We pick small goods for online shops in nine warehouses, and our pickers push trolleys for half of every shift.
We want a self-driving picking cart that meets the picker at the shelf, shows the order on a screen and takes the filled totes away.

1. Quantity: 200 a year.
2. It carries two of our totes, 20 kg each. A tote is 400 × 300 mm at the rim and 220 mm high, with a foot of at most 350 × 250 mm.
3. It is at most 600 mm wide, 500 mm long and 1,400 mm high. Empty, it weighs at most 55 kg, so that two people can lift it.
4. It turns round within an aisle 700 mm wide, travels at 1 m/s or more, and stops from full speed within 0.75 m with both totes.
5. Floors are level, dry concrete with joints and sills up to 4 mm. Halls are at 5 to 35 °C, with carton dust. A drink spilt where a tote stands must not reach the electrics.
6. It works an 8-hour shift on one charge, recharges without a person, and can also be charged by cable.
7. It carries our 10.1-inch tablet: 173 × 240 × 10 mm, 0.62 kg, 5 V, 10 W, VESA 75 holes with M4 threads. The screen's centre is 1.0 to 1.3 m high. It tilts by hand through at least 25° and stays put under a 15 N finger.
8. People walk beside it: EN ISO 3691-4 applies. A stop button is in reach from the screen.
9. One person can push it aside when it is stopped, switched off or out of charge.
10. One technician changes the battery in 10 minutes with hand tools.
11. The maker is a machine builder with casting, moulding, welding, machining, sheet-metal, printing, forming, coating and wiring in house or nearby, and the usual catalogue suppliers.

## Design

## What the aisle and the totes decide

I estimate 45 kg empty, so 85 kg with both totes. Starting at 1.2 m/s² takes 85 × 1.2 = 102 N, plus about 17 N of rolling drag (2% of the weight). The 700 mm aisle is the hardest limit, and it settles the layout.

| Choice | Option | Result |
|---|---|---|
| Totes | side by side, 600 × 400 | corners 361 mm from the centre: turning circle 721 mm, too wide |
| | **one above the other** | fits a base of 510 × 446 |
| Drive | steered wheel, fixed axle 50 mm from one end | far corner of a 510 × 450 base at 474 mm: circle 949 mm |
| | **two driven wheels on the middle line, casters round them** | circle about 555 mm, with rounded corners |
| Springs | rigid drives, casters on 20 N/mm springs | braking shifts about 160 N from end to end: 1.6° of nod, 34 mm at the mast's top |
| | **rigid casters, sprung drives** | the body stays level; the tyres' load does not depend on the totes |
| Upper deck | cantilevered from the mast | 200 N × 177 mm = 35 N m in the mast |
| | **two side supports and the mast** | the load goes straight down; the lower tote enters from the screen side only |

The screen faces the picker at the front. The robot travels mast first and backs its charging contacts into the dock.

## Grip without tipping

Each hub drive hangs under a carriage that slides on two 16 mm posts. Two springs at 35 N each and about 3.7 kg of own weight press each tyre down: 70 + 37 = 107 N. At a grip of 0.6, both tyres give 2 × 107 × 0.6 = 128 N, against 119 N needed. That is 8% to spare on an estimated grip and weight: both must be measured, and the start made gentler if they fall short. More spring force would grip better, but would also lift load off the casters that keep the robot upright.

The wheels stand outside the casters, so a sill under one side is magnified. With the casters trailing inward, 4 mm becomes 4 × (185 + 108) / 216 = 5.4 mm at the tyre. The carriage has 7 mm down and 7.5 mm up, ending on rubber.

Each wheel needs 119 / 2 × 0.075 = 4.5 N m. The geared hub gives 10.8 N m at 141 rpm, which is 1.1 m/s on a 150 mm tyre. Grip, not the motor, is the limit. The tyre runs only 18 mm inboard of the posts' line, so its load puts 107 × 0.018 = 1.9 N m into two ball bushes 70 mm long. Braking at full grip adds 64 N × 0.123 m = 7.9 N m, from the floor to the bushes' middle.

Four 50 mm casters, rated 40 kg each, bear about 155 N each on average at full load, or 310 N where an uneven floor leaves two of them to carry it. They stand as far out as they can swivel.

## Chassis, decks and mast

Three plates on posts make the chassis. The floor plate is steel, which helps to keep the centre of gravity low. The drive deck carries the electronics. The top plate carries the lower deck, the supports and the mast, and has a 300 × 196 mm hatch with a foam gasket under the deck mat.

The supports stand 462 mm apart inside, for a 400 mm tote. From the mat to the camera under the upper deck is 285 mm, which leaves 65 mm over a tote.

The mast is a hat-shaped sheet spine closed by a flat panel, so it is a tube with room for cables. Its foot has two M8 bolts in one row, only 20 mm from the foot's front and rear edges. A bracket therefore ties the mast to the upper deck as well.

## A screen that stays where it is put

Tablet, holder and arm weigh on the hinge with 1.2 N m. A disc spring presses two phenolic washers between steel cheek plates with 970 N: 2 × 0.3 × 970 N × 6.7 mm = 3.9 N m. A finger at the screen's lower edge, 123 mm off the pivot, needs (3.9 − 1.2) / 0.123 = 22 N to move it. A pin in the arm's notch ends the tilt at 15° and 45°.

## Pieces at 200 a year

Large moulds do not suit this volume, so the skin is cut, bent hot or vacuum formed.

| Pieces | Material | Process and what it asks |
|---|---|---|
| Shell, rear panel | ABS, 4 mm | laser-cut flat, bent hot; one thickness, wide bends |
| Deck trays, mast shell | ABS, 2.5 mm | vacuum formed; 3° draft, rounded edges |
| Floor plate | mild steel, 4.76 mm | laser-cut, drilled and tapped, powder coated |
| Drive deck, top plate, deck plate | aluminium 6061 | laser-cut, holes finished in a jig; the top plate's gasket groove milled |
| Carriages | aluminium 6061 | laser-cut; underside milled in one set-up, so both bushes stand square |
| Side supports, clevis, arm, mast foot | aluminium 6061 | milled |
| Mast spine and panel | aluminium 5052 | laser-cut; the spine bent |
| Guide posts | hardened shaft steel | cut, tapped in the soft core |
| Charge block; seam strips | ABS; PETG | printed |
| Battery tray and clamp, lamp and switch brackets | galvanised steel | laser-cut, bent |

The trays are bonded to their plates with elastic tape, as ABS grows more than aluminium.

**Bought:** hub drives with brakes and encoders, casters, ball bushes, battery, reserve battery, servo driver, computer, converters, safety scanner, cameras, sonars, relay, contactor, switches and fasteners.

## Stopping, power and cables

The stop button and the scanner open a safety relay. The driver ramps down at 1.2 m/s², which takes 1.1 / 1.2 = 0.92 s, and after 1 s the contactor and the brakes' supply drop. The scanner sees 206° through a slot 255 mm up, on the mast side only. Backing and turning are therefore held to 0.3 m/s.

The battery holds 25.6 V × 30 Ah = 768 Wh. At an estimated average of 90 W, that is 8.5 hours. Two bars charge it in the dock, and a socket by cable.

Leads for tablet, buttons and deck camera run down inside the mast and through a channel in its foot. The drives' leads hang free through slots in the drive deck, so that they follow the suspension. Sockets on the controller board differ in series or pin count, so that no lead fits where it does harm.

## Assembly and service

1. Fit battery tray, casters and carriages to the floor plate.
2. Lower the wired drive deck on. The guide posts' screws are driven last, once the bushes have lined the posts up.
3. Lift the hub drives in from below.
4. Add shell, top plate with supports, mast, upper deck and tablet.
5. Slide the battery in from the mast side, then fit its gate and the rear panel.

A battery change takes four panel screws, two gate screws and a plug. Fuses, controller board and drive bolts are reached through the hatch.

## Check against the brief

| Need | Verdict |
|---|---|
| 200 a year | met: no process here needs more, and your maker has each in house or nearby |
| Two totes, 20 kg each | met: both recesses take the 350 × 250 mm foot, with 256 mm or more at its corners. 200 N at mid-span bends the upper plate, across its windows, to 200 × 473 / 4 / 540 = 44 MPa, against 276 |
| 600 × 500 × 1,400 mm | met as drawn: 510 × 450 over the charging bars; 1,258 high at full tilt. The width is to be checked with scanners at the corners |
| 55 kg | 45 kg estimated, without second scanner, larger battery and lower handle; to be weighed with them |
| 700 mm aisle | met as drawn: 555 mm circle. A 60 mm scanner at a front corner, its middle about 297 mm from the robot's, makes that 2 × (297 + 30) = 654 mm; to be checked |
| 1 m/s | met: 1.1 m/s |
| Stop in 0.75 m | 0.51 m, plus 0.11 m for a 0.1 s response; to be tested |
| 4 mm sills | tyres keep contact. Missed from a standstill: two loaded casters need about 200 N at a square edge, and the tyres give 128 N. It must roll over with speed; to be tested, above all when backing at 0.3 m/s. Stopped against an edge, it must back off 100 mm by itself and take a run (still to be programmed), which needs 0.3² / (2 × 1.2) = 0.04 m: at 0.3 m/s it carries 85 × 0.3² / 2 = 3.8 J, and the lift takes 310 × 0.004 = 1.2 J |
| Spilt drink, dust, 5 to 35 °C | the 0.6 mm gaps round the supports' feet need a seal, and the heat inside has to be worked out; then to be tested |
| 8 hours | 8.5 h calculated, but 768 / (90 + 4) = 8.2 h with a second scanner of 4 W; little left for ageing, as 94 × 8 = 752 Wh is 98% of a new battery. A larger one has to be worked out, with its room and weight; to be tested |
| Charging | by cable: met, in 30 / 10 = 3 hours or more at the socket's 10 A; the charger is still to be chosen. Without a person: missed until there is a dock. The robot has its contacts and docking eye; the dock's charger, sprung contacts, beacon and hold on the floor have to be worked out |
| Your tablet | met: pocket of 173.8 × 240.8 mm, VESA 75 holes, 5 V supply |
| Screen height, tilt | met: 1,108 to 1,171 mm, within 1,000 to 1,300; 30°, against 25° |
| 15 N finger | 22 N calculated; to be tested, as friction varies |
| EN ISO 3691-4 | missed as it stands: the scanner looks out 255 mm up, over the standard's 200 mm test body lying on the floor; there is no bumper, and no safety-rated detection when backing. Two 270° safety scanners at opposite corners, looking out well below 200 mm, must replace the one behind the slot, so that they see all round. They must stand out past the rounded corners to see along the bowed sides; their room beside casters and tyres has to be worked out |
| Stop button | met: on the mast's flank, 1,140 mm up, about 220 mm from the screen's centre |
| Pushing aside | the brakes open when stopped, off or out of charge, with a release button held. Missed at a sill: pushed at that button, 1,140 mm up, the empty robot tips at about 441 × 0.112 / 1.14 = 43 N, and the sill takes about 73 N. A lower handle and button have to be worked out, and the gears' drag measured. A main battery that has cut itself off can't open the brakes, so a 24 V reserve battery of 0.8 Ah stands beside the controller board, which keeps it charged from the main one. The brakes take 2 × 8 / 24 = 0.67 A, which it gives for 0.8 / 0.67 = 1.2 hours |
| Battery in 10 minutes | to be tested |

If power fails at speed, the brakes drop at once, the tyres slide and the robot nods. I estimate that it comes back level; this needs a test with an empty robot.

The model that follows does not yet have the two corner scanners, the larger battery, the lower handle and button, the seals round the supports' feet or the dock. No cart may drive among your pickers until they are all in and tested, along with the stopping distance and the power failure at speed.

design.py (build123d, millimetres) builds the pieces and their assembly, and ends with product, the parts list, where each made piece names the folder of its shop programs. Its other words: bodies: what moves as one, the first standing still; joins: how the copies of a body hold; joints: a tree, each at 0 in the pose drawn; stops: copies that meet at the end of a range; couples: gears, screws, belts and cables; rolls: how it runs on the floor; springs: their two ends; cables: drawn only; order: each copy with the way it comes from, and how far; show: about six seconds of the product at work; along: threaded on before the wire is fixed; carries: the load of its use; yearly: how many are made in a year; spec: the ratings, loads, sizes and flows of such a product; drives: what moves each axis; tools: tool points with their payload. Part 1 of 4:

FILE: design.py
"""Warehouse picking cart robot: a differential drive under two tote decks, with a mast and a tilting tablet.

The screen faces -y, the "front". The robot travels mast first and backs its charging bars into the dock.
"""
import functools
import math

from build123d import *


# ---------------------------------------------------------------- sizes: the outside
# The base in plan: four bowed sides and four round corners. An "inset" is measured in from this line.
HALF_WIDTH, WIDEST_Y, FRONT_Y = 255, -25, -219
REAR_Y, REAR_BOW = 227, 480
FRONT_BOW, SIDE_BOW, FRONT_CORNER, REAR_CORNER = 700, 700, 115, 125

# Shell and rear panel. A "run" is measured along the base's outline from the middle of the front.
SHELL_T, SHELL_Z, SHELL_TOP, SHELL_EDGE = 4, 27, 311, 3
SLOT_RUN, SLOT_Z, SLOT_TOP = 512, 238, 272  # the scanner looks out here
PANEL_HALF, SEAM = 140, 0.6  # rear panel
LAMP_RUN, LAMP_L, LAMP_Z, LAMP_H, LAMP_PLAY = 50, 154, 247, 13, 0.15
EYE_W, EYE_H, EYE_Z = 20, 6, 265  # infrared docking eye
CHARGE_W, CHARGE_H, CHARGE_Z = 108, 36, 130
SONAR_RUN, SONAR_Z, SONAR_D = 556, 84, 14
WINDOW_PLAY = 0.3

# Both decks are formed trays: a rim that rises toward the mast, round a level field.
TRAY_T, TRAY_INSET, TRAY_EDGE, DRAFT, FIELD_R, FIELD_RAMP = 2.5, 4.8, 5.5, 3, 12, 50
LOWER_Z, LOWER_FIELD_Z, LOWER_RIM_Z, LOWER_RISE = 303, 323.5, 327.6, 0.7  # rim: its height at y = 0, its slope in degrees
LOWER_FIELD_X, LOWER_FIELD_Y, LOWER_FIELD_INSET, MAT_T = 201, 119, 22, 1
UPPER_Z, UPPER_FIELD_Z, UPPER_RIM_Z, UPPER_RISE = 646, 657.5, 660.3, 0.6
UPPER_FRONT_Y, UPPER_BOW, UPPER_CORNER = -154, 3000, 45
UPPER_FIELD_X, UPPER_FIELD_Y, UPPER_FIELD_INSET = 198, 121, 14

# Side supports: (y, z) along the front and the rear edge, from the foot up
SUPPORT_X, SUPPORT_INSET, SUPPORT_EDGE = 231, 5.8, 3
SUPPORT_FRONT = [(-122, 312), (-91, 356), (-71, 420), (-52, 596), (-58, 626), (-96, 657)]
SUPPORT_REAR = [(56, 312), (16, 348), (8, 385), (33, 606), (44, 632), (80, 657)]
SUPPORT_FOOT = (-106, 35)  # where the foot's tips are cut square, inside the tray's rim

# Mast: its half width at four heights, and its bowed back
MAST_Y, MAST_Z, MAST_TOP, MAST_CORNER = 167, 330.8, 1197, 12
MAST_SIDE = [(171, 310), (118, 540), (95.5, 940), (94, MAST_TOP)]
MAST_DEPTH, MAST_FLAT, MAST_BOW, MAST_EDGE, MAST_T = 53, 40, 280, 8, 2.5
MAST_SCREWS = [(83, 1156), (83, 1076), (83, 904), (89, 734), (103, 564), (132, 394)]  # (x, z), on both sides
BUTTON_Z = 530

# Tablet, its holder and its hinge
PIVOT_Y, PIVOT_Z, PIVOT_TO_GLASS, PIVOT_ABOVE = 131, 1090, 130, 16
TILT, TILT_RANGE = 30, 15
TABLET_W, TABLET_H, TABLET_T, TABLET_R, SCREEN_W, SCREEN_H = 173, 240, 10, 7, 146, 214
HOLDER_WALL, HOLDER_FLOOR, HOLDER_PLAY, HOLDER_BACK_R, HOLDER_RIM_R = 4, 4, 0.4, 6, 1.5
CLEVIS_W, CLEVIS_H, CLEVIS_NOSE, CLEVIS_SHANK, ARM_W, ARM_H = 50, 48, 19, 27, 22, 36

# Camera under the upper deck (its lower front edge), and the deck's bracket
HOOD_W, HOOD_L, HOOD_Y, HOOD_Z, HOOD_TILT = 62, 84, -111, 610, 13
BRACKET_W, BRACKET_D, BRACKET_Z, BRACKET_R = 70, 29, 589, 3

# ---------------------------------------------------------------- sizes: the inside
PITCH = {3: 0.5, 4: 0.7, 5: 0.8, 6: 1, 8: 1.25}  # ISO metric coarse
TAP_DRILL = {3: 2.5, 4: 3.3, 5: 4.2, 6: 5, 8: 6.8}
CLEAR = {3: 3.4, 4: 4.5, 5: 5.5, 6: 6.6, 8: 9}
SUNK = 2.24  # an ISO 10642 head, in thread diameters
LEAD_IN = 0.5
EDGE_BREAK = 0.3  # on the open face of floor plate, deck plate and mast panel, where a hand meets their cut edges
SHEET_T, BEND_R = 1.52, 2

# Hub drives: 150 mm geared units. Lengths run along the axle from the inboard cover.
TRACK, WHEEL_D, TREAD, RATIO = 370, 150, 55, 17
DRIVE_L, DRIVE_BOLT_AT, DRIVE_TREAD_AT = 131.3, 35.5, 79.4
DRIVE_REACH, DRIVE_FLANGE_T, DRIVE_FLANGE_W, DRIVE_BOLTS = 86, 6, 50, 35
AXLE_Z, DRIVE_X = WHEEL_D / 2, TRACK / 2 - DRIVE_TREAD_AT
MOUNT_X, MOUNT_Z, MOUNT_CHEEK, MOUNT_PLAY = DRIVE_X + DRIVE_BOLT_AT, AXLE_Z + DRIVE_REACH, 3, 0.3
NUT_PLATE_W, NUT_PLATE_L, NUT_PLATE_T = 15, 52, 9.53

# Three plates on posts
FLOOR_Z, FLOOR_T, FLOOR_INSET = 29, 4.76, 6.5
FLOOR_TOP = FLOOR_Z + FLOOR_T
# A hub drive comes out through the floor plate, once it is drawn inboard.
WHEEL_OPENING, DRIVE_OUT_X = [(92, 39), (107, 48), (119, 61), (146, 77), (212, 77), (227, 62), (235, 50), (239, 20)], 10
DECK_Z, DECK_T, DECK_INSET, TONGUE_INSET, TONGUE_X = 183, 6.35, 23, 9, 112
DECK_TOP = DECK_Z + DECK_T
TOP_T, PLATE_T, TOP_INSET, UPPER_PLATE_INSET = 6.35, 4.76, 9.5, 4.2
TOP_TOP, UPPER_PLATE_TOP = LOWER_FIELD_Z - TRAY_T, UPPER_FIELD_Z - TRAY_T
TOP_Z, UPPER_PLATE_Z = TOP_TOP - TOP_T, UPPER_PLATE_TOP - PLATE_T
POST_D, POST_THREAD, ACCESS_D = 16, 15, 16
DECK_POST_SPOTS = [(180, -143), (180, 70), (48, 106)]
CABLE_SLOTS, CABLE_SLOT_L, CABLE_SLOT_W, TRIM_T, TRIM_LIP = [(104, -40), (-104, -40), (-72, 128)], 48, 28, 1.5, 3
MAST_CABLE_Y, MAST_CABLE_D = 186, 26

# The hatch under the deck mat opens on the fuses, boards, plugs and the drives' bolts. A foam gasket in its ledge keeps spills out.
HATCH_W, HATCH_L, HATCH_Y, HATCH_R, HATCH_LEDGE, LID_T, LID_PLAY = 300, 196, -52, 4, 16, 2.66, 0.8
LID_SCREW_OUT, LID_SCREWS, PRY_NOTCH = 10.5, (140, 120), (20, 5)
GASKET_OUT, GASKET_W, GASKET_T, GASKET_GROOVE_W, GASKET_GROOVE_DEEP = 4.2, 4.5, 3, 5.2, 2

# The robot stands on four rigid casters, as far out as they can swivel. It stays level up to 2 m/s2, with or without totes.
CASTER_X, FRONT_CASTER_Y, REAR_CASTER_Y, CASTER_HOLE_D, CASTER_Z, CASTER_BOLTS = 131, -135, 150, 101, 70, 48
SEAT_T, SEAT_EAR, SEAT_EAR_R, SEAT_PAD_R = 6.35, (41.5, 46), 10, 9

# Each hub drive hangs under a carriage, which slides on two posts in long ball bushes. Two springs and its own weight press the tyre down
# with 107 N, whatever the load: grip for 1.2 m/s2 with both totes, and too little for locked wheels to overturn the robot.
GUIDE_X, GUIDE_Y, GUIDE_D, DROOP, BUMP = 203, 94, 16, 7, 7.5  # the travel follows a dip or sill of 5, whichever way the casters trail
CARRIAGE_T, CARRIAGE_INNER, CARRIAGE_WAIST, CARRIAGE_EAR, CARRIAGE_R, GUIDE_HOLE = 12.5, 128, (168, 31), 38, 5, 17
CARRIAGE_Z = MOUNT_Z - MOUNT_CHEEK
CARRIAGE_TOP = CARRIAGE_Z + CARRIAGE_T
SPRING_D, SPRING_WIRE, SPRING_COILS, SPRING_FREE, SPRING_SEAT_D, SPRING_FLOOR = 24, 2, 3.5, 31, 25, 2
SLEEVE_D, SLEEVE_BORE, RING_T, BUMP_PAD_D, BUMP_PAD_AT = 28, 16.5, 3, 20, (173, 53)

# Battery, in a tray between a clamp and a gate. With the gate off, it is drawn out by its handle where the rear panel was.
BATTERY_W, BATTERY_L, BATTERY_H, BATTERY_Y, BATTERY_PLAY = 150, 280, 122, -30, 0.6
TRAY_LIP, CLAMP_W, CLAMP_FOOT, CLAMP_LIP, CLAMP_SCREWS, PAD_L, PAD_T, PAD_FITTED = 18, 60, 24, 40, 36, 32, 5, 3.5
BATTERY_Z = FLOOR_TOP + SHEET_T
GATE_T, GATE_H, GATE_TONGUE, GATE_SLOT, GATE_SCREWS, GATE_SCREW_Z = 3.04, 137, (30, 6), (30.6, 5), 16, 166
GATE_BLOCK, GATE_BLOCK_SCREWS, GATE_THREAD = (50, 16, 22), 36, 10

# Shell fittings, bonded to its inside
GLUE, INSERT_D, INSERT_L = 0.1, 5, 6
LUG_RUNS, LUG_L, LUG_INSET, LUG_H, LUG_HOLE_INSET = (25, 330, 490), 30, 20, 14, 13.5
STRIP_L, STRIP_T, STRIP_Z, STRIP_TOP, STRIP_HOLE_RUN, STRIP_HOLE_END = 40, 8, 52, 232, 10, 20
BLOCK_PROUD, BLOCK_DEEP, BLOCK_FLANGE, BLOCK_PLAY = 1, 14, 8, 0.6
BAR_L, BAR_H, BAR_T, BAR_GAP, BAR_PROUD, BAR_SCREWS, BAR_PLAY, BAR_EDGE = 100, 13, 12, 4, 3, 70, 0.25, 1.5
TERMINAL_SLEEVE_D, TERMINAL_SLEEVE_L = 7, 6.5  # longer than the block is thick: no plastic lies in the current's joint
LAMP_BOARD_L, LAMP_BOARD_W, BOARD_T, LAMP_BOARD_INSET, LAMP_SCREWS, LAMP_STANDOFF, LAMP_PLUG_X = 120, 18, 1.6, 14, 60, 8, 51
LAMP_BRACKET_W, LAMP_FOOT, LAMP_FOOT_SCREWS, FOOT_HOLE = 80, 24, 30, 15
SWITCH_HALF, SWITCH_Z, SWITCH_INSET, SWITCH_BRACKET_W, SWITCH_BRACKET_H = 93, 213, 12, 38, 44
SWITCH_FOOT_SCREWS, SWITCH_PANEL_HOLE, SWITCH_WINDOW = 24, 20.1, 32

# Safety scanner on its levelling plate, and the depth camera ahead of it
SCANNER_Y, SCANNER_W, SCANNER_H, SCANNER_PLANE, SCANNER_SHOULDER, SCANNER_HEAD_D, SCANNER_SCREWS = 160, 60, 76, 52, 30, 46, 40
SCANNER_Z = (SLOT_Z + SLOT_TOP) / 2 - SCANNER_PLANE
SCANNER_PLATE_T, LEVEL_SPOTS = 3.04, [(35, 18), (-35, 18), (0, -35)]
LEVEL_SPRING_D, LEVEL_WIRE, LEVEL_COILS, LEVEL_FREE = 8, 1, 4, 13.5
CAMERA_W, CAMERA_D, CAMERA_Y, CAMERA_SCREWS = 90, 25, 204, 45

# The scanner's head stands in a recess, which shuts the slot off from the electrics. Its wall runs from the slot's ends round the back of the head.
RECESS_T, RECESS_TOP, RECESS_RUN, RECESS_LOOP_R, RECESS_FLAT, RECESS_BEND_R, RECESS_LAP = 3, 283, 509, 28, 4, 8, 2
RECESS_HOLE_D, COLLAR_D, COLLAR_T = 49, 58, 3

# Units on the drive deck: place, body, screws, and each plug's place, way out and size. No two kinds of plug on a unit fit each other's socket.
UP, DOWN, BACK, FORTH, RIGHT, LEFT = (0, 0, 1), (0, 0, -1), (0, 1, 0), (0, -1, 0), (1, 0, 0), (-1, 0, 0)
FLANGE_T, FLANGE_EDGE = 2, 5
PLUG, SMALL_PLUG, ENCODER_PLUG, USB_PLUG = (11, 9, 8), (8, 7, 8), (14, 7, 8), (11, 7, 8)  # up to 10 A
POWER_PLUG, MOTOR_PLUG = (20, 11, 12), (22, 9, 12)  # two poles of 60 A, three poles of 30 A
DRIVER = dict(at=[(-50, 36)], body=(130, 97, 31), screws=[(x, y) for x in (70, -70) for y in (30, -30)], fins=9,
              plugs={"left": (-46, 40, UP, MOTOR_PLUG), "left encoder": (-20, 40, UP, ENCODER_PLUG), "stop": (-54, -40, UP, SMALL_PLUG), "power": (-30, -40, UP, POWER_PLUG),
                     "right": (2, -40, UP, MOTOR_PLUG), "right encoder": (28, -40, UP, ENCODER_PLUG), "bus": (50, -40, UP, PLUG)})
COMPUTER = dict(at=[(78, 38)], body=(86, 100, 46), screws=[(x, y) for x in (32, -32) for y in (55, -55)], fins=7,
                plugs={"power": (-28, -42, UP, (9, 9, 8)), "bus": (-8, -42, UP, PLUG), "speaker": (28, -42, UP, SMALL_PLUG), "hood": (10, 42, UP, USB_PLUG),
                       "radio": (10, -42, UP, USB_PLUG), "scanner": (-10, 38, BACK, (12, 10, 8)), "camera": (6, 13, BACK, USB_PLUG)})
CONVERTER = dict(at=[(-194, 2), (194, 2)], body=(50, 68, 28), screws=[(0, 39), (0, -39)], fins=5, plugs={"in": (-10, -27, UP, PLUG), "out": (-10, 27, UP, SMALL_PLUG)})
RADIO = dict(at=[(148, 87)], body=(40, 48, 20), screws=[(0, 29), (0, -29)], fins=0, plugs={"usb": (-10, -16, UP, USB_PLUG)})
INERTIAL = dict(at=[(-148, 87)], body=(36, 36, 16), screws=[(0, 23), (0, -23)], fins=0, plugs={"bus": (0, -10, UP, PLUG)})
DIODE = dict(at=[(0, -171)], body=(64, 30, 22), screws=[(37, 0), (-37, 0)], fins=0,
             plugs={"out": (-19, 7, UP, POWER_PLUG), "socket": (2, 7, UP, PLUG), "bars": (22, 8, UP, (16, 9, 12))})
RESERVE = dict(at=[(170, -90)], body=(45, 56, 47), screws=[(-14, 33), (14, -33)], fins=0, plugs={"out": (12, -20, UP, SMALL_PLUG)})
ANTENNA_SPOTS, ANTENNA_D, ANTENNA_L = [(10, -14), (10, 12)], 9, 52
FAN_AT, SPEAKER_AT = (-142, 146), (142, 146)
RAIL_AT, RAIL_L, RAIL_SCREWS = (-69, -103), 190, 180
RAIL_W, RAIL_H, RAIL_T, RAIL_BASE = 35, 7.5, 1, 27  # EN 60715 TH35-7.5
MODULE_L, MODULE_SHOULDER, MODULE_NOSE, TERMINAL_Y, TERMINAL_DEEP = 90, 42, 45, 34, 3
FUSES, CONTACTOR, SAFETY_RELAY = dict(x=-108, w=84, h=64, poles=6), dict(x=-47, w=36, h=60, poles=2), dict(x=-5.5, w=45, h=68, poles=4)
END_CLAMP_W, END_CLAMP_L, END_CLAMP_H = 6, 50, 30
BOARD_AT, BOARD_L, BOARD_W, BOARD_R, BOARD_SCREWS = (85, -102), 120, 84, 3, (110, 74)
BOARD_PLUGS = {"supply": (-43, 35), "safe": (-30, 35), "left brake": (-17, 35), "driver": (-3, 35), "computer": (12, 35), "right brake": (26, 35), "ready": (39, 35),
               "left lamp": (-43, -35), "eye": (-27, -35), "right lamp": (-11, -35), "fan": (2, -35), "inertial": (17, -35), "pack": (31, -35), "release": (43, -35),
               "left sonar": (-53, 0), "right sonar": (53, 0), "reserve": (53, -20)}

# Mast: a hat-shaped spine, closed by the face panel, on a foot block
PANEL_T, PANEL_INSET, SPINE_T, SPINE_INSET, SPINE_HALF, SPINE_TOP = 2.28, 2.9, 1.9, 3.6, 43, 1180
CROWN = MAST_DEPTH - MAST_T
CROWN_SCREWS = [(28, 440), (28, 730), (28, 1020)]
CROWN_WINDOW, BACKING_W, BACKING_H, BACKING_HOLE = (56, 64), 80, 120, 4.8
BACKING_WINDOW = 32  # room for the fingers that press the panel's grommet in
CROWN_WINDOW_ZS = (BUTTON_Z, 620, 1085)  # with the mast shell off, they open on the start button and on the screws of bracket and clevis
BUTTON_HOLE, CLINCH_HOLE, STANDOFF_HOLE = 19.2, 5.4, 4.2
# The stop button sits high on the mast's left flank: in sight from the screen and from ahead, and well inside the base's outline.
STOP_Z, STOP_BACK, STOP_HOLE = 1140, 24, 16.27  # a 41/64 drill
RELEASE_Z, RELEASE_WINDOW = 1140, 26  # the brake release button, flush in the mast's back, where the hands that push the robot lie
FOOT_W, FOOT_D, FOOT_H, FOOT_Y, FOOT_CHANNEL, FOOT_BOLT_X, FOOT_PLAY = 2 * SPINE_HALF - 0.1, 40, 82, 190, (28, 30), 29, 0.7
FOOT_SCREWS = [(y, z) for y in (183, 201) for z in (360, 392)]
SUPPORT_SCREW_X, SUPPORT_LOW_SCREWS, SUPPORT_HIGH_SCREWS, SUPPORT_THREAD = 236.5, (-75, -35, 5), (-45, -12, 21), 14
TONGUE_PLAY, NOTCH_PLAY, NOTCH_R = 0.4, 0.6, 1.6
BRACKET_SCREWS, BRACKET_SCREW_Z, BRACKET_TOP_Y, BRACKET_REBATE, BRACKET_CABLE_Z, BRACKET_CABLE_D = 44, 606, 150, 5, 632, 16
GROMMET_ROOM_D, GROMMET_ROOM_DEEP = 25, 2.5  # in clevis and bracket, for a grommet's flange
HOOD_T, HOOD_SCREWS, HOOD_SCREW_Y, HOOD_SEAT_Z, HOOD_CAMERA, HOOD_EYES, HOOD_EYE_D = 2.4, 42, -50, 629.5, (52, 22, 24), 16, 11.5
DECK_CLIP_YS, MAST_CLIP_X, MAST_CLIP_ZS = (15, 95), 12, (480, 700, 980)

# The tablet's friction hinge. Screw, disc spring (970 N, at 1.6 N m on the screw) and bush press two washers between two cheek plates:
# 3.9 N m, against 1.2 N m of weight. The stop pin and the fork's floor keep the cheek plates from turning, so no torque reaches the screw.
# The plates and the pin go into the clevis on the bench. The arm, with its washers bonded in, then slides home, its notch over the pin.
PIVOT_D, WASHER_D, WASHER_T, WASHER_SEAT, CLAMP_BUSH_T, DISC_SQUEEZE, SLOT_FLOOR = 8, 18, 2, 1, 6, 0.25, 26
CHEEK_R, CHEEK_PLAY, TAKE_UP = 12, 0.3, 0.5
CHEEK_X = ARM_W / 2 + WASHER_T - WASHER_SEAT + SHEET_T  # a cheek plate's outer face
CLEVIS_GAP, CLEVIS_BASE = 2 * CHEEK_X + TAKE_UP, MAST_Y - PIVOT_Y
CLEVIS_SCREWS = (37, 32)
PIN_D, PIN_L, PIN_RADIUS, PIN_NOTCH_FLOOR, PRESS = 5, 45, 14, 10.7, 0.03
GROOVE_AT, GROOVE_W, GROOVE_DEEP, GROOVE_LIP, ARM_SCREWS = 13, 5.2, 13.5, 6, (-11, 2)
VESA, VESA_PLATE, VESA_T, VESA_CABLE_D = 75, 90, 3.04, 10  # VESA MIS-D 75, M4
ARM_L = PIVOT_TO_GLASS - TABLET_T - HOLDER_FLOOR - VESA_T

# ---------------------------------------------------------------- bought: catalogue units
CASTER_D = 50  # wheel diameter
CASTER_W = 20  # tread width
CASTER_H = 70  # total height, floor to plate top
CASTER_PL = 60  # plate length
CASTER_PW = 60  # plate width
CASTER_PT = 2  # plate thickness
CASTER_HX = 48  # bolt holes apart, along the plate's length
CASTER_HY = 48  # bolt holes apart, along its width
CASTER_HOLE = 6.2  # bolt hole
CASTER_OFF = 23  # axle behind the swivel axis
CASTER_HUB = 25  # hub length, between the fork's legs
CASTER_AXLE = 6  # axle bolt
CASTER_T = 2  # fork sheet thickness
CASTER_RACE = 40  # diameter of the swivel bearing
CASTER_RH = 8  # height of the swivel bearing


def make_caster_plate():
    with BuildPart() as plate:
        with Locations((0, 0, -CASTER_PT / 2)):
            Box(CASTER_PL, CASTER_PW, CASTER_PT)
        fillet(plate.edges().filter_by(Axis.Z), 2.5 * CASTER_PT)
        with GridLocations(CASTER_HX, CASTER_HY, 2, 2):
            Hole(CASTER_HOLE / 2)
        with Locations((0, 0, -CASTER_PT)):  # upper ball race
            Cone(0.36 * CASTER_RACE, 0.46 * CASTER_RACE, 0.45 * CASTER_RH, rotation=(180, 0, 0), align=(Align.CENTER, Align.CENTER, Align.MIN))
        floor = CASTER_PT + CASTER_RH + CASTER_T
        with Locations((0, 0, -floor / 2 - 0.6)):  # king pin, riveted under the fork
            Cylinder(CASTER_AXLE / 2 + 1, floor + 1.2 - CASTER_PT)
        with Locations((0, 0, -floor - 0.2)):
            Cone(0.8 * CASTER_AXLE + 1, 0.6 * CASTER_AXLE, 0.3 * CASTER_AXLE, rotation=(180, 0, 0), align=(Align.CENTER, Align.CENTER, Align.MIN))
        Cylinder(0.8 * CASTER_AXLE, CASTER_PT, mode=Mode.SUBTRACT)  # the pin's head lies sunk in the plate
    return plate.part


def make_caster_fork():
    top, axle = -CASTER_PT - CASTER_RH, CASTER_D / 2 - CASTER_H
    with BuildPart() as fork:
        with BuildSketch(Plane.YZ):  # bent sheet: a crown and two legs
            with Locations((0, top - CASTER_H)):
                RectangleRounded(CASTER_HUB + 2 * CASTER_T, 2 * CASTER_H, 2.5 * CASTER_T)
                RectangleRounded(CASTER_HUB, 2 * CASTER_H - 2 * CASTER_T, 1.5 * CASTER_T, mode=Mode.SUBTRACT)
        extrude(amount=2 * CASTER_D, both=True)
        with BuildSketch(Plane.XZ):  # outline from the side
            with Locations((-CASTER_OFF, axle)):
                Circle(1.3 * CASTER_AXLE)
            with Locations((0, top - CASTER_RH / 2)):
                Rectangle(CASTER_RACE, CASTER_RH)
            make_hull()
        extrude(amount=CASTER_D, both=True, mode=Mode.INTERSECT)
        with Locations((0, 0, top)):  # lower ball race
            Cone(CASTER_RACE / 2, 0.46 * CASTER_RACE, 0.5 * CASTER_RH, align=(Align.CENTER, Align.CENTER, Align.MIN))
        with Locations((0, 0, top)):
            Cylinder(CASTER_AXLE / 2 + 1.1, 3 * CASTER_RH, mode=Mode.SUBTRACT)
        with Locations(Location((-CASTER_OFF, 0, axle), (90, 0, 0))):
            Cylinder(CASTER_AXLE / 2, CASTER_HUB + 2 * CASTER_T + 1.6 * CASTER_AXLE)
        for side in (-1, 1):  # bolt head and nut
            with BuildSketch(Plane((-CASTER_OFF, side * (CASTER_HUB / 2 + CASTER_T), axle), (1, 0, 0), (0, side, 0))):
                RegularPolygon(0.8 * CASTER_AXLE, 6, major_radius=False)
            extrude(amount=0.65 * CASTER_AXLE)
    return fork.part


def make_caster_wheel():
    with BuildPart() as wheel:
        with Locations(Location((-CASTER_OFF, 0, CASTER_D / 2 - CASTER_H), (90, 0, 0))):
            Cylinder(CASTER_D / 2, CASTER_W)
        fillet(wheel.edges().filter_by(GeomType.CIRCLE), 0.16 * CASTER_W)
        for side in (-1, 1):
            with Locations(Location((-CASTER_OFF, side * CASTER_W / 2, CASTER_D / 2 - CASTER_H), (90, 0, 0))):
                Cylinder(0.38 * CASTER_D, 0.06 * CASTER_W, mode=Mode.SUBTRACT)  # the rim lies in from the tread
                Cylinder(0.33 * CASTER_D, 0.6 * CASTER_W, mode=Mode.SUBTRACT)
        with Locations(Location((-CASTER_OFF, 0, CASTER_D / 2 - CASTER_H), (90, 0, 0))):
            Cylinder(0.9 * CASTER_AXLE + 2, CASTER_HUB - 0.4)
            Cylinder(CASTER_AXLE / 2 + 0.1, 2 * CASTER_HUB, mode=Mode.SUBTRACT)
    return wheel.part


BUSH_BORE = GUIDE_D + 0.04  # over the balls
BUSH_OD = 28  # outside diameter
BUSH_L = 70  # length in all, flange included
BUSH_FLANGE = 37  # side of the square flange
BUSH_CORNERS = 48  # across the flange's corners
BUSH_T = 6  # flange thickness
BUSH_PCD = 38  # circle of its four screw holes
BUSH_CH = 0.5  # chamfers
BUSH_HOLES = [(i * BUSH_PCD / 8**0.5, j * BUSH_PCD / 8**0.5) for i in (1, -1) for j in (1, -1)]


def make_bush():
    """z = 0 on the flange's face. Its balls and seals are not drawn"""
    down = (Align.CENTER, Align.CENTER, Align.MAX)
    with BuildPart() as bush:
        Cylinder(BUSH_OD / 2, BUSH_L, align=down)
        with BuildSketch():
            Rectangle(BUSH_FLANGE, BUSH_FLANGE)
            Circle(BUSH_CORNERS / 2, mode=Mode.INTERSECT)
            with Locations(*BUSH_HOLES):
                Circle(CLEAR[4] / 2, mode=Mode.SUBTRACT)
        extrude(amount=-BUSH_T)
        Hole(BUSH_BORE / 2)
        chamfer(bush.edges().filter_by(GeomType.CIRCLE).group_by(Axis.Z)[0], BUSH_CH)
    return bush.part


DISC_OD = 16  # outside
DISC_ID = 8.2  # inside
DISC_T = 0.9  # thickness
DISC_L0 = 1.25  # height, unloaded
DISC_H0 = 0.35  # height of the cone, travel to flat


def make_disc_spring():
    with BuildPart() as disc:
        with BuildSketch(Plane.XZ):  # the cone's section; T is measured upright, so that L0 = H0 + T
            Polygon((DISC_OD / 2, 0), (DISC_OD / 2, DISC_T), (DISC_ID / 2, DISC_L0), (DISC_ID / 2, DISC_H0), align=None)
            fillet(vertices(), 0.12 * DISC_T)
        revolve(axis=Axis.Z)
    return disc.part


STOP_D = 16  # threaded body in the hole
STOP_COLLAR = 20  # collar diameter
STOP_COLLAR_H = 5  # collar height
STOP_HEAD = 30  # mushroom head diameter
STOP_HEAD_H = 14  # head height
STOP_RISE = 27  # head's top above the panel, without a key
STOP_TRAVEL = 4  # travel to the latch
STOP_PANEL = 2  # panel thickness that it is drawn for
STOP_MAX_PANEL = 3.5  # thickest panel
STOP_NUT = 20  # fixing ring diameter
STOP_NUT_H = 4  # fixing ring height
STOP_DEEP = 28  # depth behind the panel's front, without solder tabs
STOP_BLOCK_W = 8.8  # width of one contact block
STOP_BLOCK_L = 17.8  # length of the contact blocks
STOP_BLOCKS = 2  # contact blocks side by side
STOP_TERM_W = 2.8  # solder tab's width
STOP_TERM_T = 0.5  # solder tab's thickness
STOP_TERM_L = 6  # solder tab's length


def make_stop_body():
    with BuildPart() as body:
        Cylinder(STOP_COLLAR / 2, STOP_COLLAR_H, align=(Align.CENTER, Align.CENTER, Align.MIN))
        fillet(body.edges().group_by(Axis.Z)[-1], 1.2)
        Cylinder(STOP_D / 2, STOP_MAX_PANEL + STOP_NUT_H + 2, rotation=(180, 0, 0), align=(Align.CENTER, Align.CENTER, Align.MIN))
        with Locations((0, 0, STOP_COLLAR_H)):
            Cylinder(0.41 * STOP_D + 0.15, 2 * STOP_TRAVEL + 2, mode=Mode.SUBTRACT)  # the head's stem slides here
    return body.part


def make_stop_head():
    with BuildPart() as head:
        with Locations((0, 0, STOP_RISE - STOP_HEAD_H / 2)):
            Cylinder(STOP_HEAD / 2, STOP_HEAD_H)
        fillet(head.edges().group_by(Axis.Z)[-1], 0.5 * STOP_HEAD_H)
        fillet(head.edges().group_by(Axis.Z)[0], 1.5)
        with Locations((0, 0, STOP_COLLAR_H - 0.8)):
            Cylinder(0.41 * STOP_D, STOP_RISE - STOP_COLLAR_H - 2, align=(Align.CENTER, Align.CENTER, Align.MIN))
        with BuildSketch(Plane.XY.offset(STOP_RISE)):  # arrows that show the way to turn
            for a in (0, 120, 240):
                SlotArc(CenterArc((0, 0), 0.19 * STOP_HEAD, a, 60), 0.035 * STOP_HEAD)
                with Locations(Location((0.19 * STOP_HEAD * math.cos(math.radians(a)), 0.19 * STOP_HEAD * math.sin(math.radians(a)), 0), (0, 0, a + 30))):
                    RegularPolygon(0.07 * STOP_HEAD, 3)
        extrude(amount=-0.7, mode=Mode.SUBTRACT)
    return head.part


def make_stop_nut():
    with BuildPart() as nut:
        with Locations((0, 0, -STOP_PANEL - STOP_NUT_H / 2)):
            Cylinder(STOP_NUT / 2, STOP_NUT_H)
            with PolarLocations(STOP_NUT / 2, 12):
                Cylinder(0.05 * STOP_NUT, STOP_NUT_H, mode=Mode.SUBTRACT)
            Cylinder(STOP_D / 2, STOP_NUT_H, mode=Mode.SUBTRACT)
    return nut.part


def make_stop_contacts():
    top = -STOP_MAX_PANEL - STOP_NUT_H - 2
    with BuildPart() as contacts:
        with Locations((0, 0, top - 3)):
            Box(STOP_COLLAR, STOP_COLLAR, 6)  # coupling on the body's end
        fillet(contacts.edges().filter_by(Axis.Z), 2)
        with Locations((0, 0, (top - 6 - STOP_DEEP) / 2)):
            with GridLocations(STOP_BLOCK_W, 0, STOP_BLOCKS, 1):
                Box(STOP_BLOCK_W - 0.3, STOP_BLOCK_L, STOP_DEEP + top - 6)
        with Locations((0, 0, -STOP_DEEP - STOP_TERM_L / 2)):
            with GridLocations(STOP_BLOCK_W, STOP_BLOCK_L - 1.6 * STOP_TERM_W, STOP_BLOCKS, 2):
                Box(STOP_TERM_W, STOP_TERM_T, STOP_TERM_L)
    return contacts.part


BUTTON_BARREL = 19  # barrel thread, major diameter
BUTTON_HEAD = 22  # head diameter
BUTTON_HEAD_H = 2  # head height
BUTTON_BUTTON = 14.5  # button diameter
BUTTON_RAISE = 0.3  # how far the button stands above the head
BUTTON_TRAVEL = 2.5  # button travel
BUTTON_THREAD_L = 16  # threaded length behind the panel's front
BUTTON_DEPTH = 30  # depth behind the panel's front, without the tabs
BUTTON_TABS = [[-4.75, 0], [0, 0], [4.75, 0]]  # tabs' places, x and y
BUTTON_TAB_L = 7  # tab length
BUTTON_NUT = 22  # nut across flats
BUTTON_PANEL = PANEL_T  # panel thickness for which the nut is drawn


def make_button_body():
    with BuildPart() as body:
        with Locations((0, 0, BUTTON_HEAD_H / 2)):
            Cylinder(BUTTON_HEAD / 2, BUTTON_HEAD_H)
        chamfer(body.edges().sort_by(Axis.Z)[-1], 0.8)
        with Locations((0, 0, -BUTTON_THREAD_L / 2)):
            Cylinder(BUTTON_BARREL / 2, BUTTON_THREAD_L)
        with Locations((0, 0, -BUTTON_DEPTH / 2)):
            Cylinder(BUTTON_BARREL / 2 - 1, BUTTON_DEPTH)  # plastic switch block
        with Locations(*[(x, y, -BUTTON_DEPTH - BUTTON_TAB_L / 2) for x, y in BUTTON_TABS]):
            Box(0.5, 2.2 if BUTTON_BARREL < 14 else 2.8, BUTTON_TAB_L)
        with Locations(*[Location((x, y, -BUTTON_DEPTH - BUTTON_TAB_L + 2), (0, 90, 0)) for x, y in BUTTON_TABS]):
            Cylinder(0.6, 1, mode=Mode.SUBTRACT)
        with Locations((0, 0, BUTTON_HEAD_H - 2.6 - BUTTON_TRAVEL)):
            Cylinder(BUTTON_BUTTON / 2 + 0.1, 9, align=(Align.CENTER, Align.CENTER, Align.MIN), mode=Mode.SUBTRACT)
    return body.part


def make_button_cap():
    with BuildPart() as button:
        with Locations((0, 0, BUTTON_HEAD_H - 2.5)):
            Cylinder(BUTTON_BUTTON / 2, 2.5 + BUTTON_RAISE, align=(Align.CENTER, Align.CENTER, Align.MIN))
        fillet(button.edges().sort_by(Axis.Z)[-1], 0.25)
    return button.part


def make_button_nut():
    with BuildPart() as nut:
        with BuildSketch(Plane.XY.offset(-BUTTON_PANEL)):
            RegularPolygon(BUTTON_NUT / 2, 6, major_radius=False)
            Circle(BUTTON_BARREL / 2 + 0.04, mode=Mode.SUBTRACT)
        extrude(amount=-3)
    return nut.part


SWITCH_HOLE = 20  # hole in the panel
SWITCH_BEZEL = 23  # bezel's diameter
SWITCH_LIP = 2  # bezel's height above the panel
SWITCH_PANEL_MIN = 0.8  # thinnest panel
SWITCH_PANEL_MAX = 2.5  # thickest panel
SWITCH_DEPTH = 14  # body behind the panel's front, without terminals
SWITCH_BALL = 16.6  # rocker's diameter
SWITCH_TIP = 10  # rocker's tilt to either side
SWITCH_TABS = [(0, -3.5), (0, 3.5)]  # terminals' places
SWITCH_TAB = 4.8  # terminals' width
SWITCH_TAB_T = 0.8  # terminals' thickness
SWITCH_TAB_L = 8  # terminals' length


def make_switch_body():
    r, down = SWITCH_HOLE / 2 - 0.15, (Align.CENTER, Align.CENTER, Align.MAX)
    with BuildPart() as body:
        Cylinder(SWITCH_BEZEL / 2, SWITCH_LIP, align=(Align.CENTER, Align.CENTER, Align.MIN))
        fillet(body.edges().group_by(Axis.Z)[-1], SWITCH_LIP / 2)
        Cylinder(r, SWITCH_DEPTH, align=down)
        with BuildSketch(Plane.XZ):
            for s in (-1, 1):
                with BuildLine():
                    Polyline((s * (r - 1), -SWITCH_PANEL_MIN), (s * (r + 0.15), -SWITCH_PANEL_MIN), (s * (r + 0.9), -SWITCH_PANEL_MAX - 0.4), (s * (r - 0.2), -SWITCH_DEPTH + 1), (s * (r - 1), -SWITCH_DEPTH + 1), close=True)
                make_face()
        extrude(amount=2.5, both=True)  # sprung wings: their slope grips the hole's back edge at any panel thickness
        Sphere(SWITCH_BALL / 2 + 0.2, mode=Mode.SUBTRACT)  # the seat that the rocker tips in
        with Locations(*[(x, y, 0.5 - SWITCH_DEPTH) for x, y in SWITCH_TABS]):
            Box(SWITCH_TAB, SWITCH_TAB_T, SWITCH_TAB_L + 0.5, align=down)
        with Locations(*[Location((x, y, 3 - SWITCH_DEPTH - SWITCH_TAB_L), (90, 0, 0)) for x, y in SWITCH_TABS]):
            Cylinder(SWITCH_TAB / 6, 2, mode=Mode.SUBTRACT)
    return body.part


def make_switch_rocker():
    r, up = SWITCH_BALL / 2, SWITCH_LIP - 0.2
    with BuildPart() as rocker:
        with Locations(Location((0, 0, 0), (SWITCH_TIP, 0, 0))):
            Sphere(r)  # a ball cut to a rocker, so that it tips in its seat without a gap
            with Locations((0, 0, -r / 2)):
                Box(2 * r, 2 * r, r, align=(Align.CENTER, Align.CENTER, Align.MAX), mode=Mode.SUBTRACT)
            for side, align in ((1, Align.MIN), (-1, Align.MAX)):
                with Locations(Location((0, 0, up), (side * SWITCH_TIP, 0, 0))):
                    Box(3 * r, 3 * r, 2 * r, align=(Align.CENTER, align, Align.MIN), mode=Mode.SUBTRACT)
            with Locations(Location((0, 0, up), (SWITCH_TIP, 0, 0))):
                with Locations((0, r / 2, 0)):
                    Box(r / 12, r / 3, 0.4, mode=Mode.SUBTRACT)  # I
            with Locations(Location((0, 0, up), (-SWITCH_TIP, 0, 0))):
                with Locations((0, -r / 2, 0)):
                    Torus(r / 6, r / 24, mode=Mode.SUBTRACT)  # O
    return rocker.part


SOCKET_RING = 2  # pins on the circle
SOCKET_PC = 11  # pins' circle
SOCKET_PIND = 2.5  # pin diameter
SOCKET_THREAD = 20  # thread, pitch 1 mm
SOCKET_FRONT = 13  # from the panel's back to the front end
SOCKET_FLANGE = 24  # flange diameter
SOCKET_FT = 2.5  # flange thickness
SOCKET_REAR = 20  # diameter behind the flange
SOCKET_BACK = 8.5  # from the panel's back to the insert's end
SOCKET_CUP = 5  # length of the solder cups
SOCKET_L = 26.5  # length overall
SOCKET_INSIDE = 17  # bore for the plug
SOCKET_NUT = 23  # nut across flats
SOCKET_NUTT = 2  # nut thickness
SOCKET_PANEL = 2  # panel thickness for which the nut is drawn


def make_socket_shell():
    with BuildPart() as shell:
        with BuildSketch(Plane.XY.offset(-SOCKET_BACK)):
            Circle(SOCKET_REAR / 2)
        extrude(amount=SOCKET_BACK)
        with BuildSketch(Plane.XY.offset(-SOCKET_FT)):
            Circle(SOCKET_FLANGE / 2)
        extrude(amount=SOCKET_FT)
        with BuildSketch():
            Circle(SOCKET_THREAD / 2)
        extrude(amount=SOCKET_FRONT)
        chamfer(shell.faces().sort_by(Axis.Z)[-1].edges(), 0.4)
        Cylinder(SOCKET_INSIDE / 2, 3 * SOCKET_L, mode=Mode.SUBTRACT)
        with Locations((0, SOCKET_INSIDE / 2, 0)):  # the slot for the plug's key
            Box(2.2, 1.2, SOCKET_FRONT + 1, align=(Align.CENTER, Align.CENTER, Align.MIN), mode=Mode.SUBTRACT)
    return shell.part


def make_socket_insert():
    with BuildPart() as insert:
        with Locations((0, 0, -SOCKET_BACK)):
            Cylinder(SOCKET_INSIDE / 2 + 0.02, SOCKET_BACK + 1, align=(Align.CENTER, Align.CENTER, Align.MIN))
        with PolarLocations(SOCKET_PC / 2, SOCKET_RING, start_angle=90 + 180 / SOCKET_RING):
            Cylinder(SOCKET_PIND / 2 - 0.02, 3 * SOCKET_L, mode=Mode.SUBTRACT)
    return insert.part


def make_socket_pins():
    with BuildPart() as pins:
        with BuildSketch(Plane.XY.offset(-SOCKET_BACK - SOCKET_CUP)) as ends:
            with PolarLocations(SOCKET_PC / 2, SOCKET_RING, start_angle=90 + 180 / SOCKET_RING):
                Circle(SOCKET_PIND / 2)
        extrude(amount=SOCKET_L - 2)
        chamfer(pins.faces().group_by(Axis.Z)[-1].edges(), 0.2 * SOCKET_PIND)
        with BuildSketch(Plane.XY.offset(-SOCKET_BACK - SOCKET_CUP)):  # hollow ends for the solder
            with PolarLocations(SOCKET_PC / 2, SOCKET_RING, start_angle=90 + 180 / SOCKET_RING):
                Circle(0.32 * SOCKET_PIND)
        extrude(amount=SOCKET_CUP - 0.5, mode=Mode.SUBTRACT)
    return pins.part


def make_socket_nut():
    with BuildPart() as nut:
        with BuildSketch(Plane.XY.offset(SOCKET_PANEL)):
            RegularPolygon(SOCKET_NUT / 2, 6, major_radius=False)
            Circle(SOCKET_THREAD / 2 + 0.04, mode=Mode.SUBTRACT)
        extrude(amount=SOCKET_NUTT)
    return nut.part


FAN_S = 40  # side of the square frame
FAN_T = 10  # depth of the frame
FAN_P = 32  # pitch of the four screw holes
FAN_HOLE = 3.5  # screw hole
FAN_FL = 5  # thickness of each of the two flanges
FAN_BORE = 37.4  # air duct's inner diameter
FAN_HUB = 21  # rotor hub's diameter
FAN_BLADES = 7  # blades
FAN_ARMS = 3  # struts that hold the motor
FAN_ARM = 2  # depth of the struts
FAN_WIRE = 1.2  # lead's outer diameter


def make_fan_frame():
    with BuildPart() as frame:
        with BuildSketch(Plane.XY, Plane.XY.offset(FAN_T - FAN_FL)):
            RectangleRounded(FAN_S, FAN_S, (FAN_S - FAN_P) * 0.42)
        extrude(amount=FAN_FL)
        with Locations((0, 0, FAN_T / 2)):
            Cylinder(FAN_S / 2 - 0.2, FAN_T)
            Cylinder(FAN_BORE / 2, FAN_T, mode=Mode.SUBTRACT)
        with Locations((0, 0, FAN_ARM / 2)):
            Cylinder(FAN_HUB / 2, FAN_ARM)  # motor's base, with the circuit board inside
        reach = (FAN_BORE + 1 - FAN_HUB) / 2 + 1
        for k in range(FAN_ARMS):
            with Locations(Location((0, 0, 0), (0, 0, 360 / FAN_ARMS * k - 90)) * Location((FAN_HUB / 2 - 1 + reach / 2, 0, FAN_ARM / 2))):
                Box(reach, 2 * FAN_WIRE + 1.4, FAN_ARM)
        with Locations(*[(x, y, FAN_T / 2) for x in (-FAN_P / 2, FAN_P / 2) for y in (-FAN_P / 2, FAN_P / 2)]):
            Cylinder(FAN_HOLE / 2, FAN_T, mode=Mode.SUBTRACT)
        with Locations((0, -FAN_HUB / 2 + 1 - FAN_S / 2, FAN_WIRE / 2)):
            Box(2 * FAN_WIRE + 0.1, FAN_S, FAN_WIRE + 0.1, mode=Mode.SUBTRACT)  # the leads' channel, out through the flange
    return frame.part


def make_fan_rotor():
    low, high = FAN_ARM + 0.4, FAN_T - 0.5
    tall, tip = high - low - 0.8, FAN_BORE / 2 - 0.012 * FAN_S - 0.1
    with BuildPart() as blade:
        for r, lean in ((FAN_HUB / 2 - 0.6, 48), (tip + 2, 28)):
            c, s = math.cos(math.radians(lean)), math.sin(math.radians(lean))
            half = tall / s / 2 * 0.94
            with BuildSketch(Plane((r, 0, (low + high) / 2), (0, c, s), (1, 0, 0))):
                with BuildLine():
                    ThreePointArc((-half, 0), (0, half * 0.14 + 0.5 + FAN_S / 150), (half, 0))
                    ThreePointArc((half, 0), (0, half * 0.14), (-half, 0))
                make_face()
        loft()
        with Locations((0, 0, (low + high) / 2)):
            Cylinder(tip, high - low, mode=Mode.INTERSECT)
    with BuildPart() as rotor:
        with Locations((0, 0, (low + high) / 2)):
            Cylinder(FAN_HUB / 2, high - low)
        fillet(rotor.edges().group_by(Axis.Z)[-1], FAN_HUB * 0.04)
        for k in range(FAN_BLADES):
            add(blade.part.rotate(Axis.Z, 360 / FAN_BLADES * k))
    return rotor.part


def make_fan_leads():
    start, end = -FAN_HUB / 2 + 0.9, -FAN_S / 2 - 12  # the first 12 mm of about 300
    with BuildPart() as leads:
        with Locations(*[Location((x, (start + end) / 2, FAN_WIRE / 2), (90, 0, 0)) for x in (-FAN_WIRE / 2, FAN_WIRE / 2)]):
            Cylinder(FAN_WIRE / 2 - 0.02, start - end)
    return leads.part


GUARD_T, GUARD_BAR, GUARD_RINGS = 1, 1.4, (7, 13)  # a pressed finger guard: sheet, width of its bars, radii of its rings


def make_fan_guard():
    with BuildPart() as guard:
        with BuildSketch():
            RectangleRounded(FAN_S, FAN_S, (FAN_S - FAN_P) / 2 - 0.5)
            Circle(FAN_BORE / 2, mode=Mode.SUBTRACT)
            for radius in GUARD_RINGS[::-1]:
                Circle(radius + GUARD_BAR / 2)
                Circle(radius - GUARD_BAR / 2, mode=Mode.SUBTRACT)
            for turn in (45, -45):
                Rectangle(FAN_BORE + 1, GUARD_BAR, rotation=turn)
            with GridLocations(FAN_P, FAN_P, 2, 2):
                Circle(FAN_HOLE / 2, mode=Mode.SUBTRACT)
        extrude(amount=GUARD_T)
    return guard.part


FILTER_S, FILTER_T = 46, 3


def make_fan_filter():
    """A frame with a grille, which holds a mesh that pulls out sideways. The mesh is not drawn"""
    with BuildPart() as frame:
        with BuildSketch():
            RectangleRounded(FILTER_S, FILTER_S, 4)
            Circle(FAN_BORE / 2, mode=Mode.SUBTRACT)
        extrude(amount=FILTER_T)
        with BuildSketch():
            with GridLocations(FAN_BORE / 5, 0, 4, 1):
                Rectangle(GUARD_BAR, FAN_BORE + 1)
        extrude(amount=GUARD_T)
    return frame.part


SPEAKER_W = 40  # frame's width, both ways
SPEAKER_DEEP = 18  # depth behind the flange
SPEAKER_CUT = 37  # cut-out
SPEAKER_PITCH = 33  # between the screw holes, both ways
SPEAKER_HOLE = 3.2  # screw hole
SPEAKER_TRAY = 8  # basket depth
SPEAKER_MAG = 30  # magnet diameter
SPEAKER_MAG_T = 6  # magnet thickness
SPEAKER_MAG_ID = 14  # magnet's hole
SPEAKER_PLATE = 2  # thickness of each steel plate at the magnet


def make_speaker_frame():
    a, b = SPEAKER_CUT / 2 - 1.5, min(SPEAKER_MAG / 2 + 3, SPEAKER_CUT / 2 - 2)
    with BuildPart() as frame:
        with BuildSketch(Plane.XZ):  # 0.8 mm sheet, pressed to a bowl
            with BuildLine():
                Polyline((0, -SPEAKER_TRAY), (b, -SPEAKER_TRAY), (a + 0.9, 0), (a + 0.9, 0.8), (a, 0.8), (b - 0.9, -SPEAKER_TRAY + 0.8), (0, -SPEAKER_TRAY + 0.8), close=True)
            make_face()
        revolve(axis=Axis.Z)
        with PolarLocations((a + b) / 2, 4):
            with Locations((0, 0, -SPEAKER_TRAY * 0.48)):
                Box(12, SPEAKER_CUT * 0.42, SPEAKER_TRAY * 0.5, mode=Mode.SUBTRACT)  # windows behind the cone
        with BuildSketch():
            with BuildSketch(mode=Mode.PRIVATE) as rounds:
                Circle(SPEAKER_W / 2)
                with GridLocations(SPEAKER_PITCH, SPEAKER_PITCH, 2, 2):
                    Circle(SPEAKER_HOLE)
            make_hull(rounds.sketch.edges())
            Circle(a, mode=Mode.SUBTRACT)
            with GridLocations(SPEAKER_PITCH, SPEAKER_PITCH, 2, 2):
                Circle(SPEAKER_HOLE / 2, mode=Mode.SUBTRACT)
        extrude(amount=0.8)
        with Locations((0, 0, -SPEAKER_TRAY), (0, 0, -SPEAKER_TRAY - SPEAKER_PLATE - SPEAKER_MAG_T)):
            Cylinder(SPEAKER_MAG / 2 - 1, SPEAKER_PLATE, align=(Align.CENTER, Align.CENTER, Align.MAX))
        with Locations((0, 0, -SPEAKER_TRAY)):
            Cylinder(SPEAKER_MAG_ID / 2 - 2, SPEAKER_DEEP - SPEAKER_TRAY, align=(Align.CENTER, Align.CENTER, Align.MAX))  # the pole
    return frame.part


def make_speaker_magnet():
    with BuildPart() as magnet:
        with Locations((0, 0, -SPEAKER_TRAY - SPEAKER_PLATE)):
            Cylinder(SPEAKER_MAG / 2, SPEAKER_MAG_T, align=(Align.CENTER, Align.CENTER, Align.MAX))
            Cylinder(SPEAKER_MAG_ID / 2, SPEAKER_MAG_T, align=(Align.CENTER, Align.CENTER, Align.MAX), mode=Mode.SUBTRACT)
        chamfer(magnet.edges().filter_by(GeomType.CIRCLE), 0.5)
    return magnet.part


def make_speaker_cone():
    a, c, low, roll = SPEAKER_CUT / 2 - 1.5, SPEAKER_MAG_ID / 2 - 1.4, -SPEAKER_TRAY + 2.5, 0.08 * SPEAKER_W
    with BuildPart() as cone:
        with BuildSketch(Plane.XZ):  # edge, half-round roll, cone and dust cap: one curve drawn twice, 0.4 mm apart
            with BuildLine():
                for z in (0.8, 1.2):
                    Line((a + 1.5, z), (a - 0.5, z))
                    ThreePointArc((a - 0.5, z), (a - 0.5 - roll / 2, z + 0.35 * roll), (a - 0.5 - roll, z))
                    Line((a - 0.5 - roll, z), (c, low + z))
                    ThreePointArc((c, low + z), (c / 2, low + z + 0.26 * c), (0, low + z + 0.35 * c))
                Line((a + 1.5, 0.8), (a + 1.5, 1.2))
                Line((0, low + 0.35 * c + 0.8), (0, low + 0.35 * c + 1.2))
            make_face()
        revolve(axis=Axis.Z)
        with BuildSketch(Plane.XY.offset(0.8)):  # the card ring that holds the edge down
            Circle(SPEAKER_W / 2 - 0.5)
            Circle(a + 0.5, mode=Mode.SUBTRACT)
            with GridLocations(SPEAKER_PITCH, SPEAKER_PITCH, 2, 2):
                Circle(SPEAKER_HOLE, mode=Mode.SUBTRACT)
        extrude(amount=1.2)
    return cone.part


def make_speaker_terminals():
    inner = SPEAKER_MAG / 2 - 0.9
    long = min(SPEAKER_CUT / 2 - 0.8, SPEAKER_MAG / 2 + 8) - inner  # so that the tags pass the cut-out
    with BuildPart() as terminals:
        with Locations((0, -inner, -SPEAKER_TRAY)):
            Box(10, 2.8, 1, align=(Align.CENTER, Align.MAX, Align.MAX))  # fibre board under the bowl's floor
        with Locations((-3, -inner, -SPEAKER_TRAY - 1), (3, -inner, -SPEAKER_TRAY - 1)):
            Box(2.4, long, 0.5, align=(Align.CENTER, Align.MAX, Align.MAX))
    return terminals.part


STANDOFF_M = 3  # both threads, major diameter
STANDOFF_PITCH = 0.5  # thread pitch
STANDOFF_L = 10  # length of the hexagon, the height that it gives
STANDOFF_STUD = 6  # stud length
STANDOFF_AF = 5.5  # width across flats
STANDOFF_DEPTH = 6  # female thread depth

def make_standoff():
    up, down = (Align.CENTER, Align.CENTER, Align.MIN), (Align.CENTER, Align.CENTER, Align.MAX)
    with BuildPart() as standoff:
        Cylinder(0.59 * STANDOFF_AF, STANDOFF_L, align=up)
        chamfer(standoff.edges().filter_by(GeomType.CIRCLE), 0.08 * STANDOFF_AF)  # turned ends, which cut the hexagon's corners
        with BuildSketch():
            RegularPolygon(STANDOFF_AF / 2, 6, major_radius=False, rotation=30)
        extrude(amount=STANDOFF_L, mode=Mode.INTERSECT)
        with Locations((0, 0, STANDOFF_L)):
            Cylinder(STANDOFF_M / 2, STANDOFF_DEPTH, align=down, mode=Mode.SUBTRACT)  # female thread, at its major diameter
        Cylinder(STANDOFF_M / 2 - 0.65 * STANDOFF_PITCH, 1.5 * STANDOFF_PITCH, align=down)  # undercut
        with Locations((0, 0, -1.5 * STANDOFF_PITCH)):
            Cylinder(STANDOFF_M / 2, STANDOFF_STUD - 1.5 * STANDOFF_PITCH, align=down)  # stud
        chamfer(standoff.edges().group_by(Axis.Z)[0], 0.6 * STANDOFF_PITCH)
    return standoff.part


GROMMET_HOLE = 20  # hole in the panel
GROMMET_BORE = 15  # bore, which a lead's plug passes
GROMMET_OD = 24  # flange diameter
GROMMET_F = 2  # flange thickness, each side


def make_grommet():
    with BuildPart() as grommet:
        with Locations((0, 0, -GROMMET_F / 2), (0, 0, PANEL_T + GROMMET_F / 2)):
            Cylinder(GROMMET_OD / 2, GROMMET_F)
        fillet(grommet.edges().filter_by(GeomType.CIRCLE), 0.4 * GROMMET_F)
        Cylinder(GROMMET_HOLE / 2, PANEL_T, align=(Align.CENTER, Align.CENTER, Align.MIN))  # the groove that the panel sits in
        Hole(GROMMET_BORE / 2)
    return grommet.part


CLIP_D, CLIP_BASE, CLIP_T, CLIP_AXIS = 4, 14, 1.2, 4  # cable, side of the base, wall, from the adhesive face to the cable's axis


def make_clip():
    """The cable runs along y."""
    with BuildPart() as clip:
        with BuildSketch():
            RectangleRounded(CLIP_BASE, CLIP_BASE, 2)
        extrude(amount=CLIP_T)
        with BuildSketch(Plane.XZ):
            with Locations((0, CLIP_AXIS)):
                Circle(CLIP_D / 2 + CLIP_T)
                Circle(CLIP_D / 2, mode=Mode.SUBTRACT)
                Rectangle(CLIP_D / 2, CLIP_D, align=(Align.CENTER, Align.MIN), mode=Mode.SUBTRACT)
        extrude(amount=CLIP_BASE / 3, both=True)
    return clip.part


# ---------------------------------------------------------------- outlines
LOW, HIGH = (Align.CENTER, Align.CENTER, Align.MIN), (Align.CENTER, Align.CENTER, Align.MAX)


def radial(centre, radius, angle):
    return centre[0] + radius * math.cos(angle), centre[1] + radius * math.sin(angle)


def both_sides(points):
    return [(side * p[0], *p[1:]) for p in points for side in (1, -1)]


def grid(dx, dy, at=(0, 0)):
    return [(at[0] + i * dx / 2, at[1] + j * dy / 2) for i in (1, -1) for j in (1, -1)]


def plan_arcs():
    """The right half of the base's outline from the front round to the rear: (centre, radius, start, end) for each arc."""
    front, side, rear = (0, FRONT_Y + FRONT_BOW), (HALF_WIDTH - SIDE_BOW, WIDEST_Y), (0, REAR_Y - REAR_BOW)
    toward = lambda a, b: math.atan2(b[1] - a[1], b[0] - a[0])

    def corner(centre, bow, r, way):
        span = math.dist(side, centre)
        spread = math.acos((span**2 + (SIDE_BOW - r) ** 2 - (bow - r) ** 2) / (2 * span * (SIDE_BOW - r)))
        return radial(side, SIDE_BOW - r, toward(side, centre) + way * spread)

    near, far = corner(front, FRONT_BOW, FRONT_CORNER, -1), corner(rear, REAR_BOW, REAR_CORNER, 1)
    turns = [-math.pi / 2, toward(front, near), toward(side, near), toward(side, far), toward(rear, far), math.pi / 2]
    return list(zip((front, near, side, far, rear), (FRONT_BOW, FRONT_CORNER, SIDE_BOW, REAR_CORNER, REAR_BOW), turns, turns[1:]))


PLAN = plan_arcs()
JOINS = [sum(r * (b - a) for _, r, a, b in PLAN[:k]) for k in range(6)]  # the runs at which the arcs meet
HALF_RUN = JOINS[-1]
PANEL_RUN = HALF_RUN - PANEL_HALF


def wall(run, z=0, inset=0):
    """A plane on the base's wall: x along it, y up, z outward. A negative run lies on the left."""
    side, run = math.copysign(1, run), abs(run)
    if run > HALF_RUN:
        side, run = -side, 2 * HALF_RUN - run
    k = min(sum(run > j for j in JOINS[1:]), 4)
    centre, radius, start, _ = PLAN[k]
    angle = start + (run - JOINS[k]) / radius
    (x, y), out = radial(centre, radius - inset, angle), (side * math.cos(angle), math.sin(angle))
    return Plane((side * x, y, z), (-out[1], out[0], 0), (*out, 0))


def wall_xy(run, inset=0):
    return tuple(wall(run, 0, inset).origin)[:2]


def wall_arcs(start, end, inset, z=0):
    joins = sorted(j for r in JOINS[1:5] for j in (r, -r, 2 * HALF_RUN - r))
    runs = [start, *(j for j in joins if start + 0.01 < j < end - 0.01), end]
    return [Edge.make_three_point_arc(*(wall(r, z, inset).origin for r in (a, (a + b) / 2, b))) for a, b in zip(runs, runs[1:])]


def plan(inset=0, z=0):
    """The base's outline, set in."""
    return Face(Wire(wall_arcs(-JOINS[4], 2 * HALF_RUN - JOINS[4], inset, z)))


def band(start, end, outer, inner, z=0):
    """A strip along the base's wall between two runs and two insets."""
    ends = [Edge.make_line(wall(r, z, outer).origin, wall(r, z, inner).origin) for r in (start, end)]
    return Face(Wire(wall_arcs(start, end, outer, z) + wall_arcs(start, end, inner, z) + ends))


def upper_plan(inset=0, z=0):
    """The upper deck's outline: the base's sides, a slightly bowed front and a straight rear against the mast."""
    with BuildSketch(Plane.XY.offset(z)) as outline:
        with Locations((0, UPPER_FRONT_Y + UPPER_BOW)):
            Circle(UPPER_BOW - inset)
        for x, y in both_sides([PLAN[2][0]]):
            with Locations(Location((x, y), 90)):
                Circle(SIDE_BOW - TRAY_INSET - inset, mode=Mode.INTERSECT)
        with Locations((0, MAST_Y - SEAM - inset)):
            Rectangle(4 * HALF_WIDTH, 4 * HALF_WIDTH, align=(Align.CENTER, Align.MAX), mode=Mode.INTERSECT)
        fillet(outline.vertices(), UPPER_CORNER - inset)
    return outline.sketch.face()


def field(outline, half_x, rear_y, radius, z):
    """A deck's recessed field: square at the rear, and following the outline at the front."""
    with BuildSketch(Plane.XY.offset(z)) as sketch:
        add(outline)
        with Locations((0, rear_y)):
            Rectangle(2 * half_x, 4 * HALF_WIDTH, align=(Align.CENTER, Align.MAX), mode=Mode.INTERSECT)
        fillet([v for v in sketch.vertices() if abs(abs(v.X) - half_x) < 0.01], radius)
    return sketch.sketch.face()


def lower_field(grow=0, z=0):
    return field(plan(LOWER_FIELD_INSET - grow), LOWER_FIELD_X + grow, LOWER_FIELD_Y + grow, FIELD_R + grow, z)
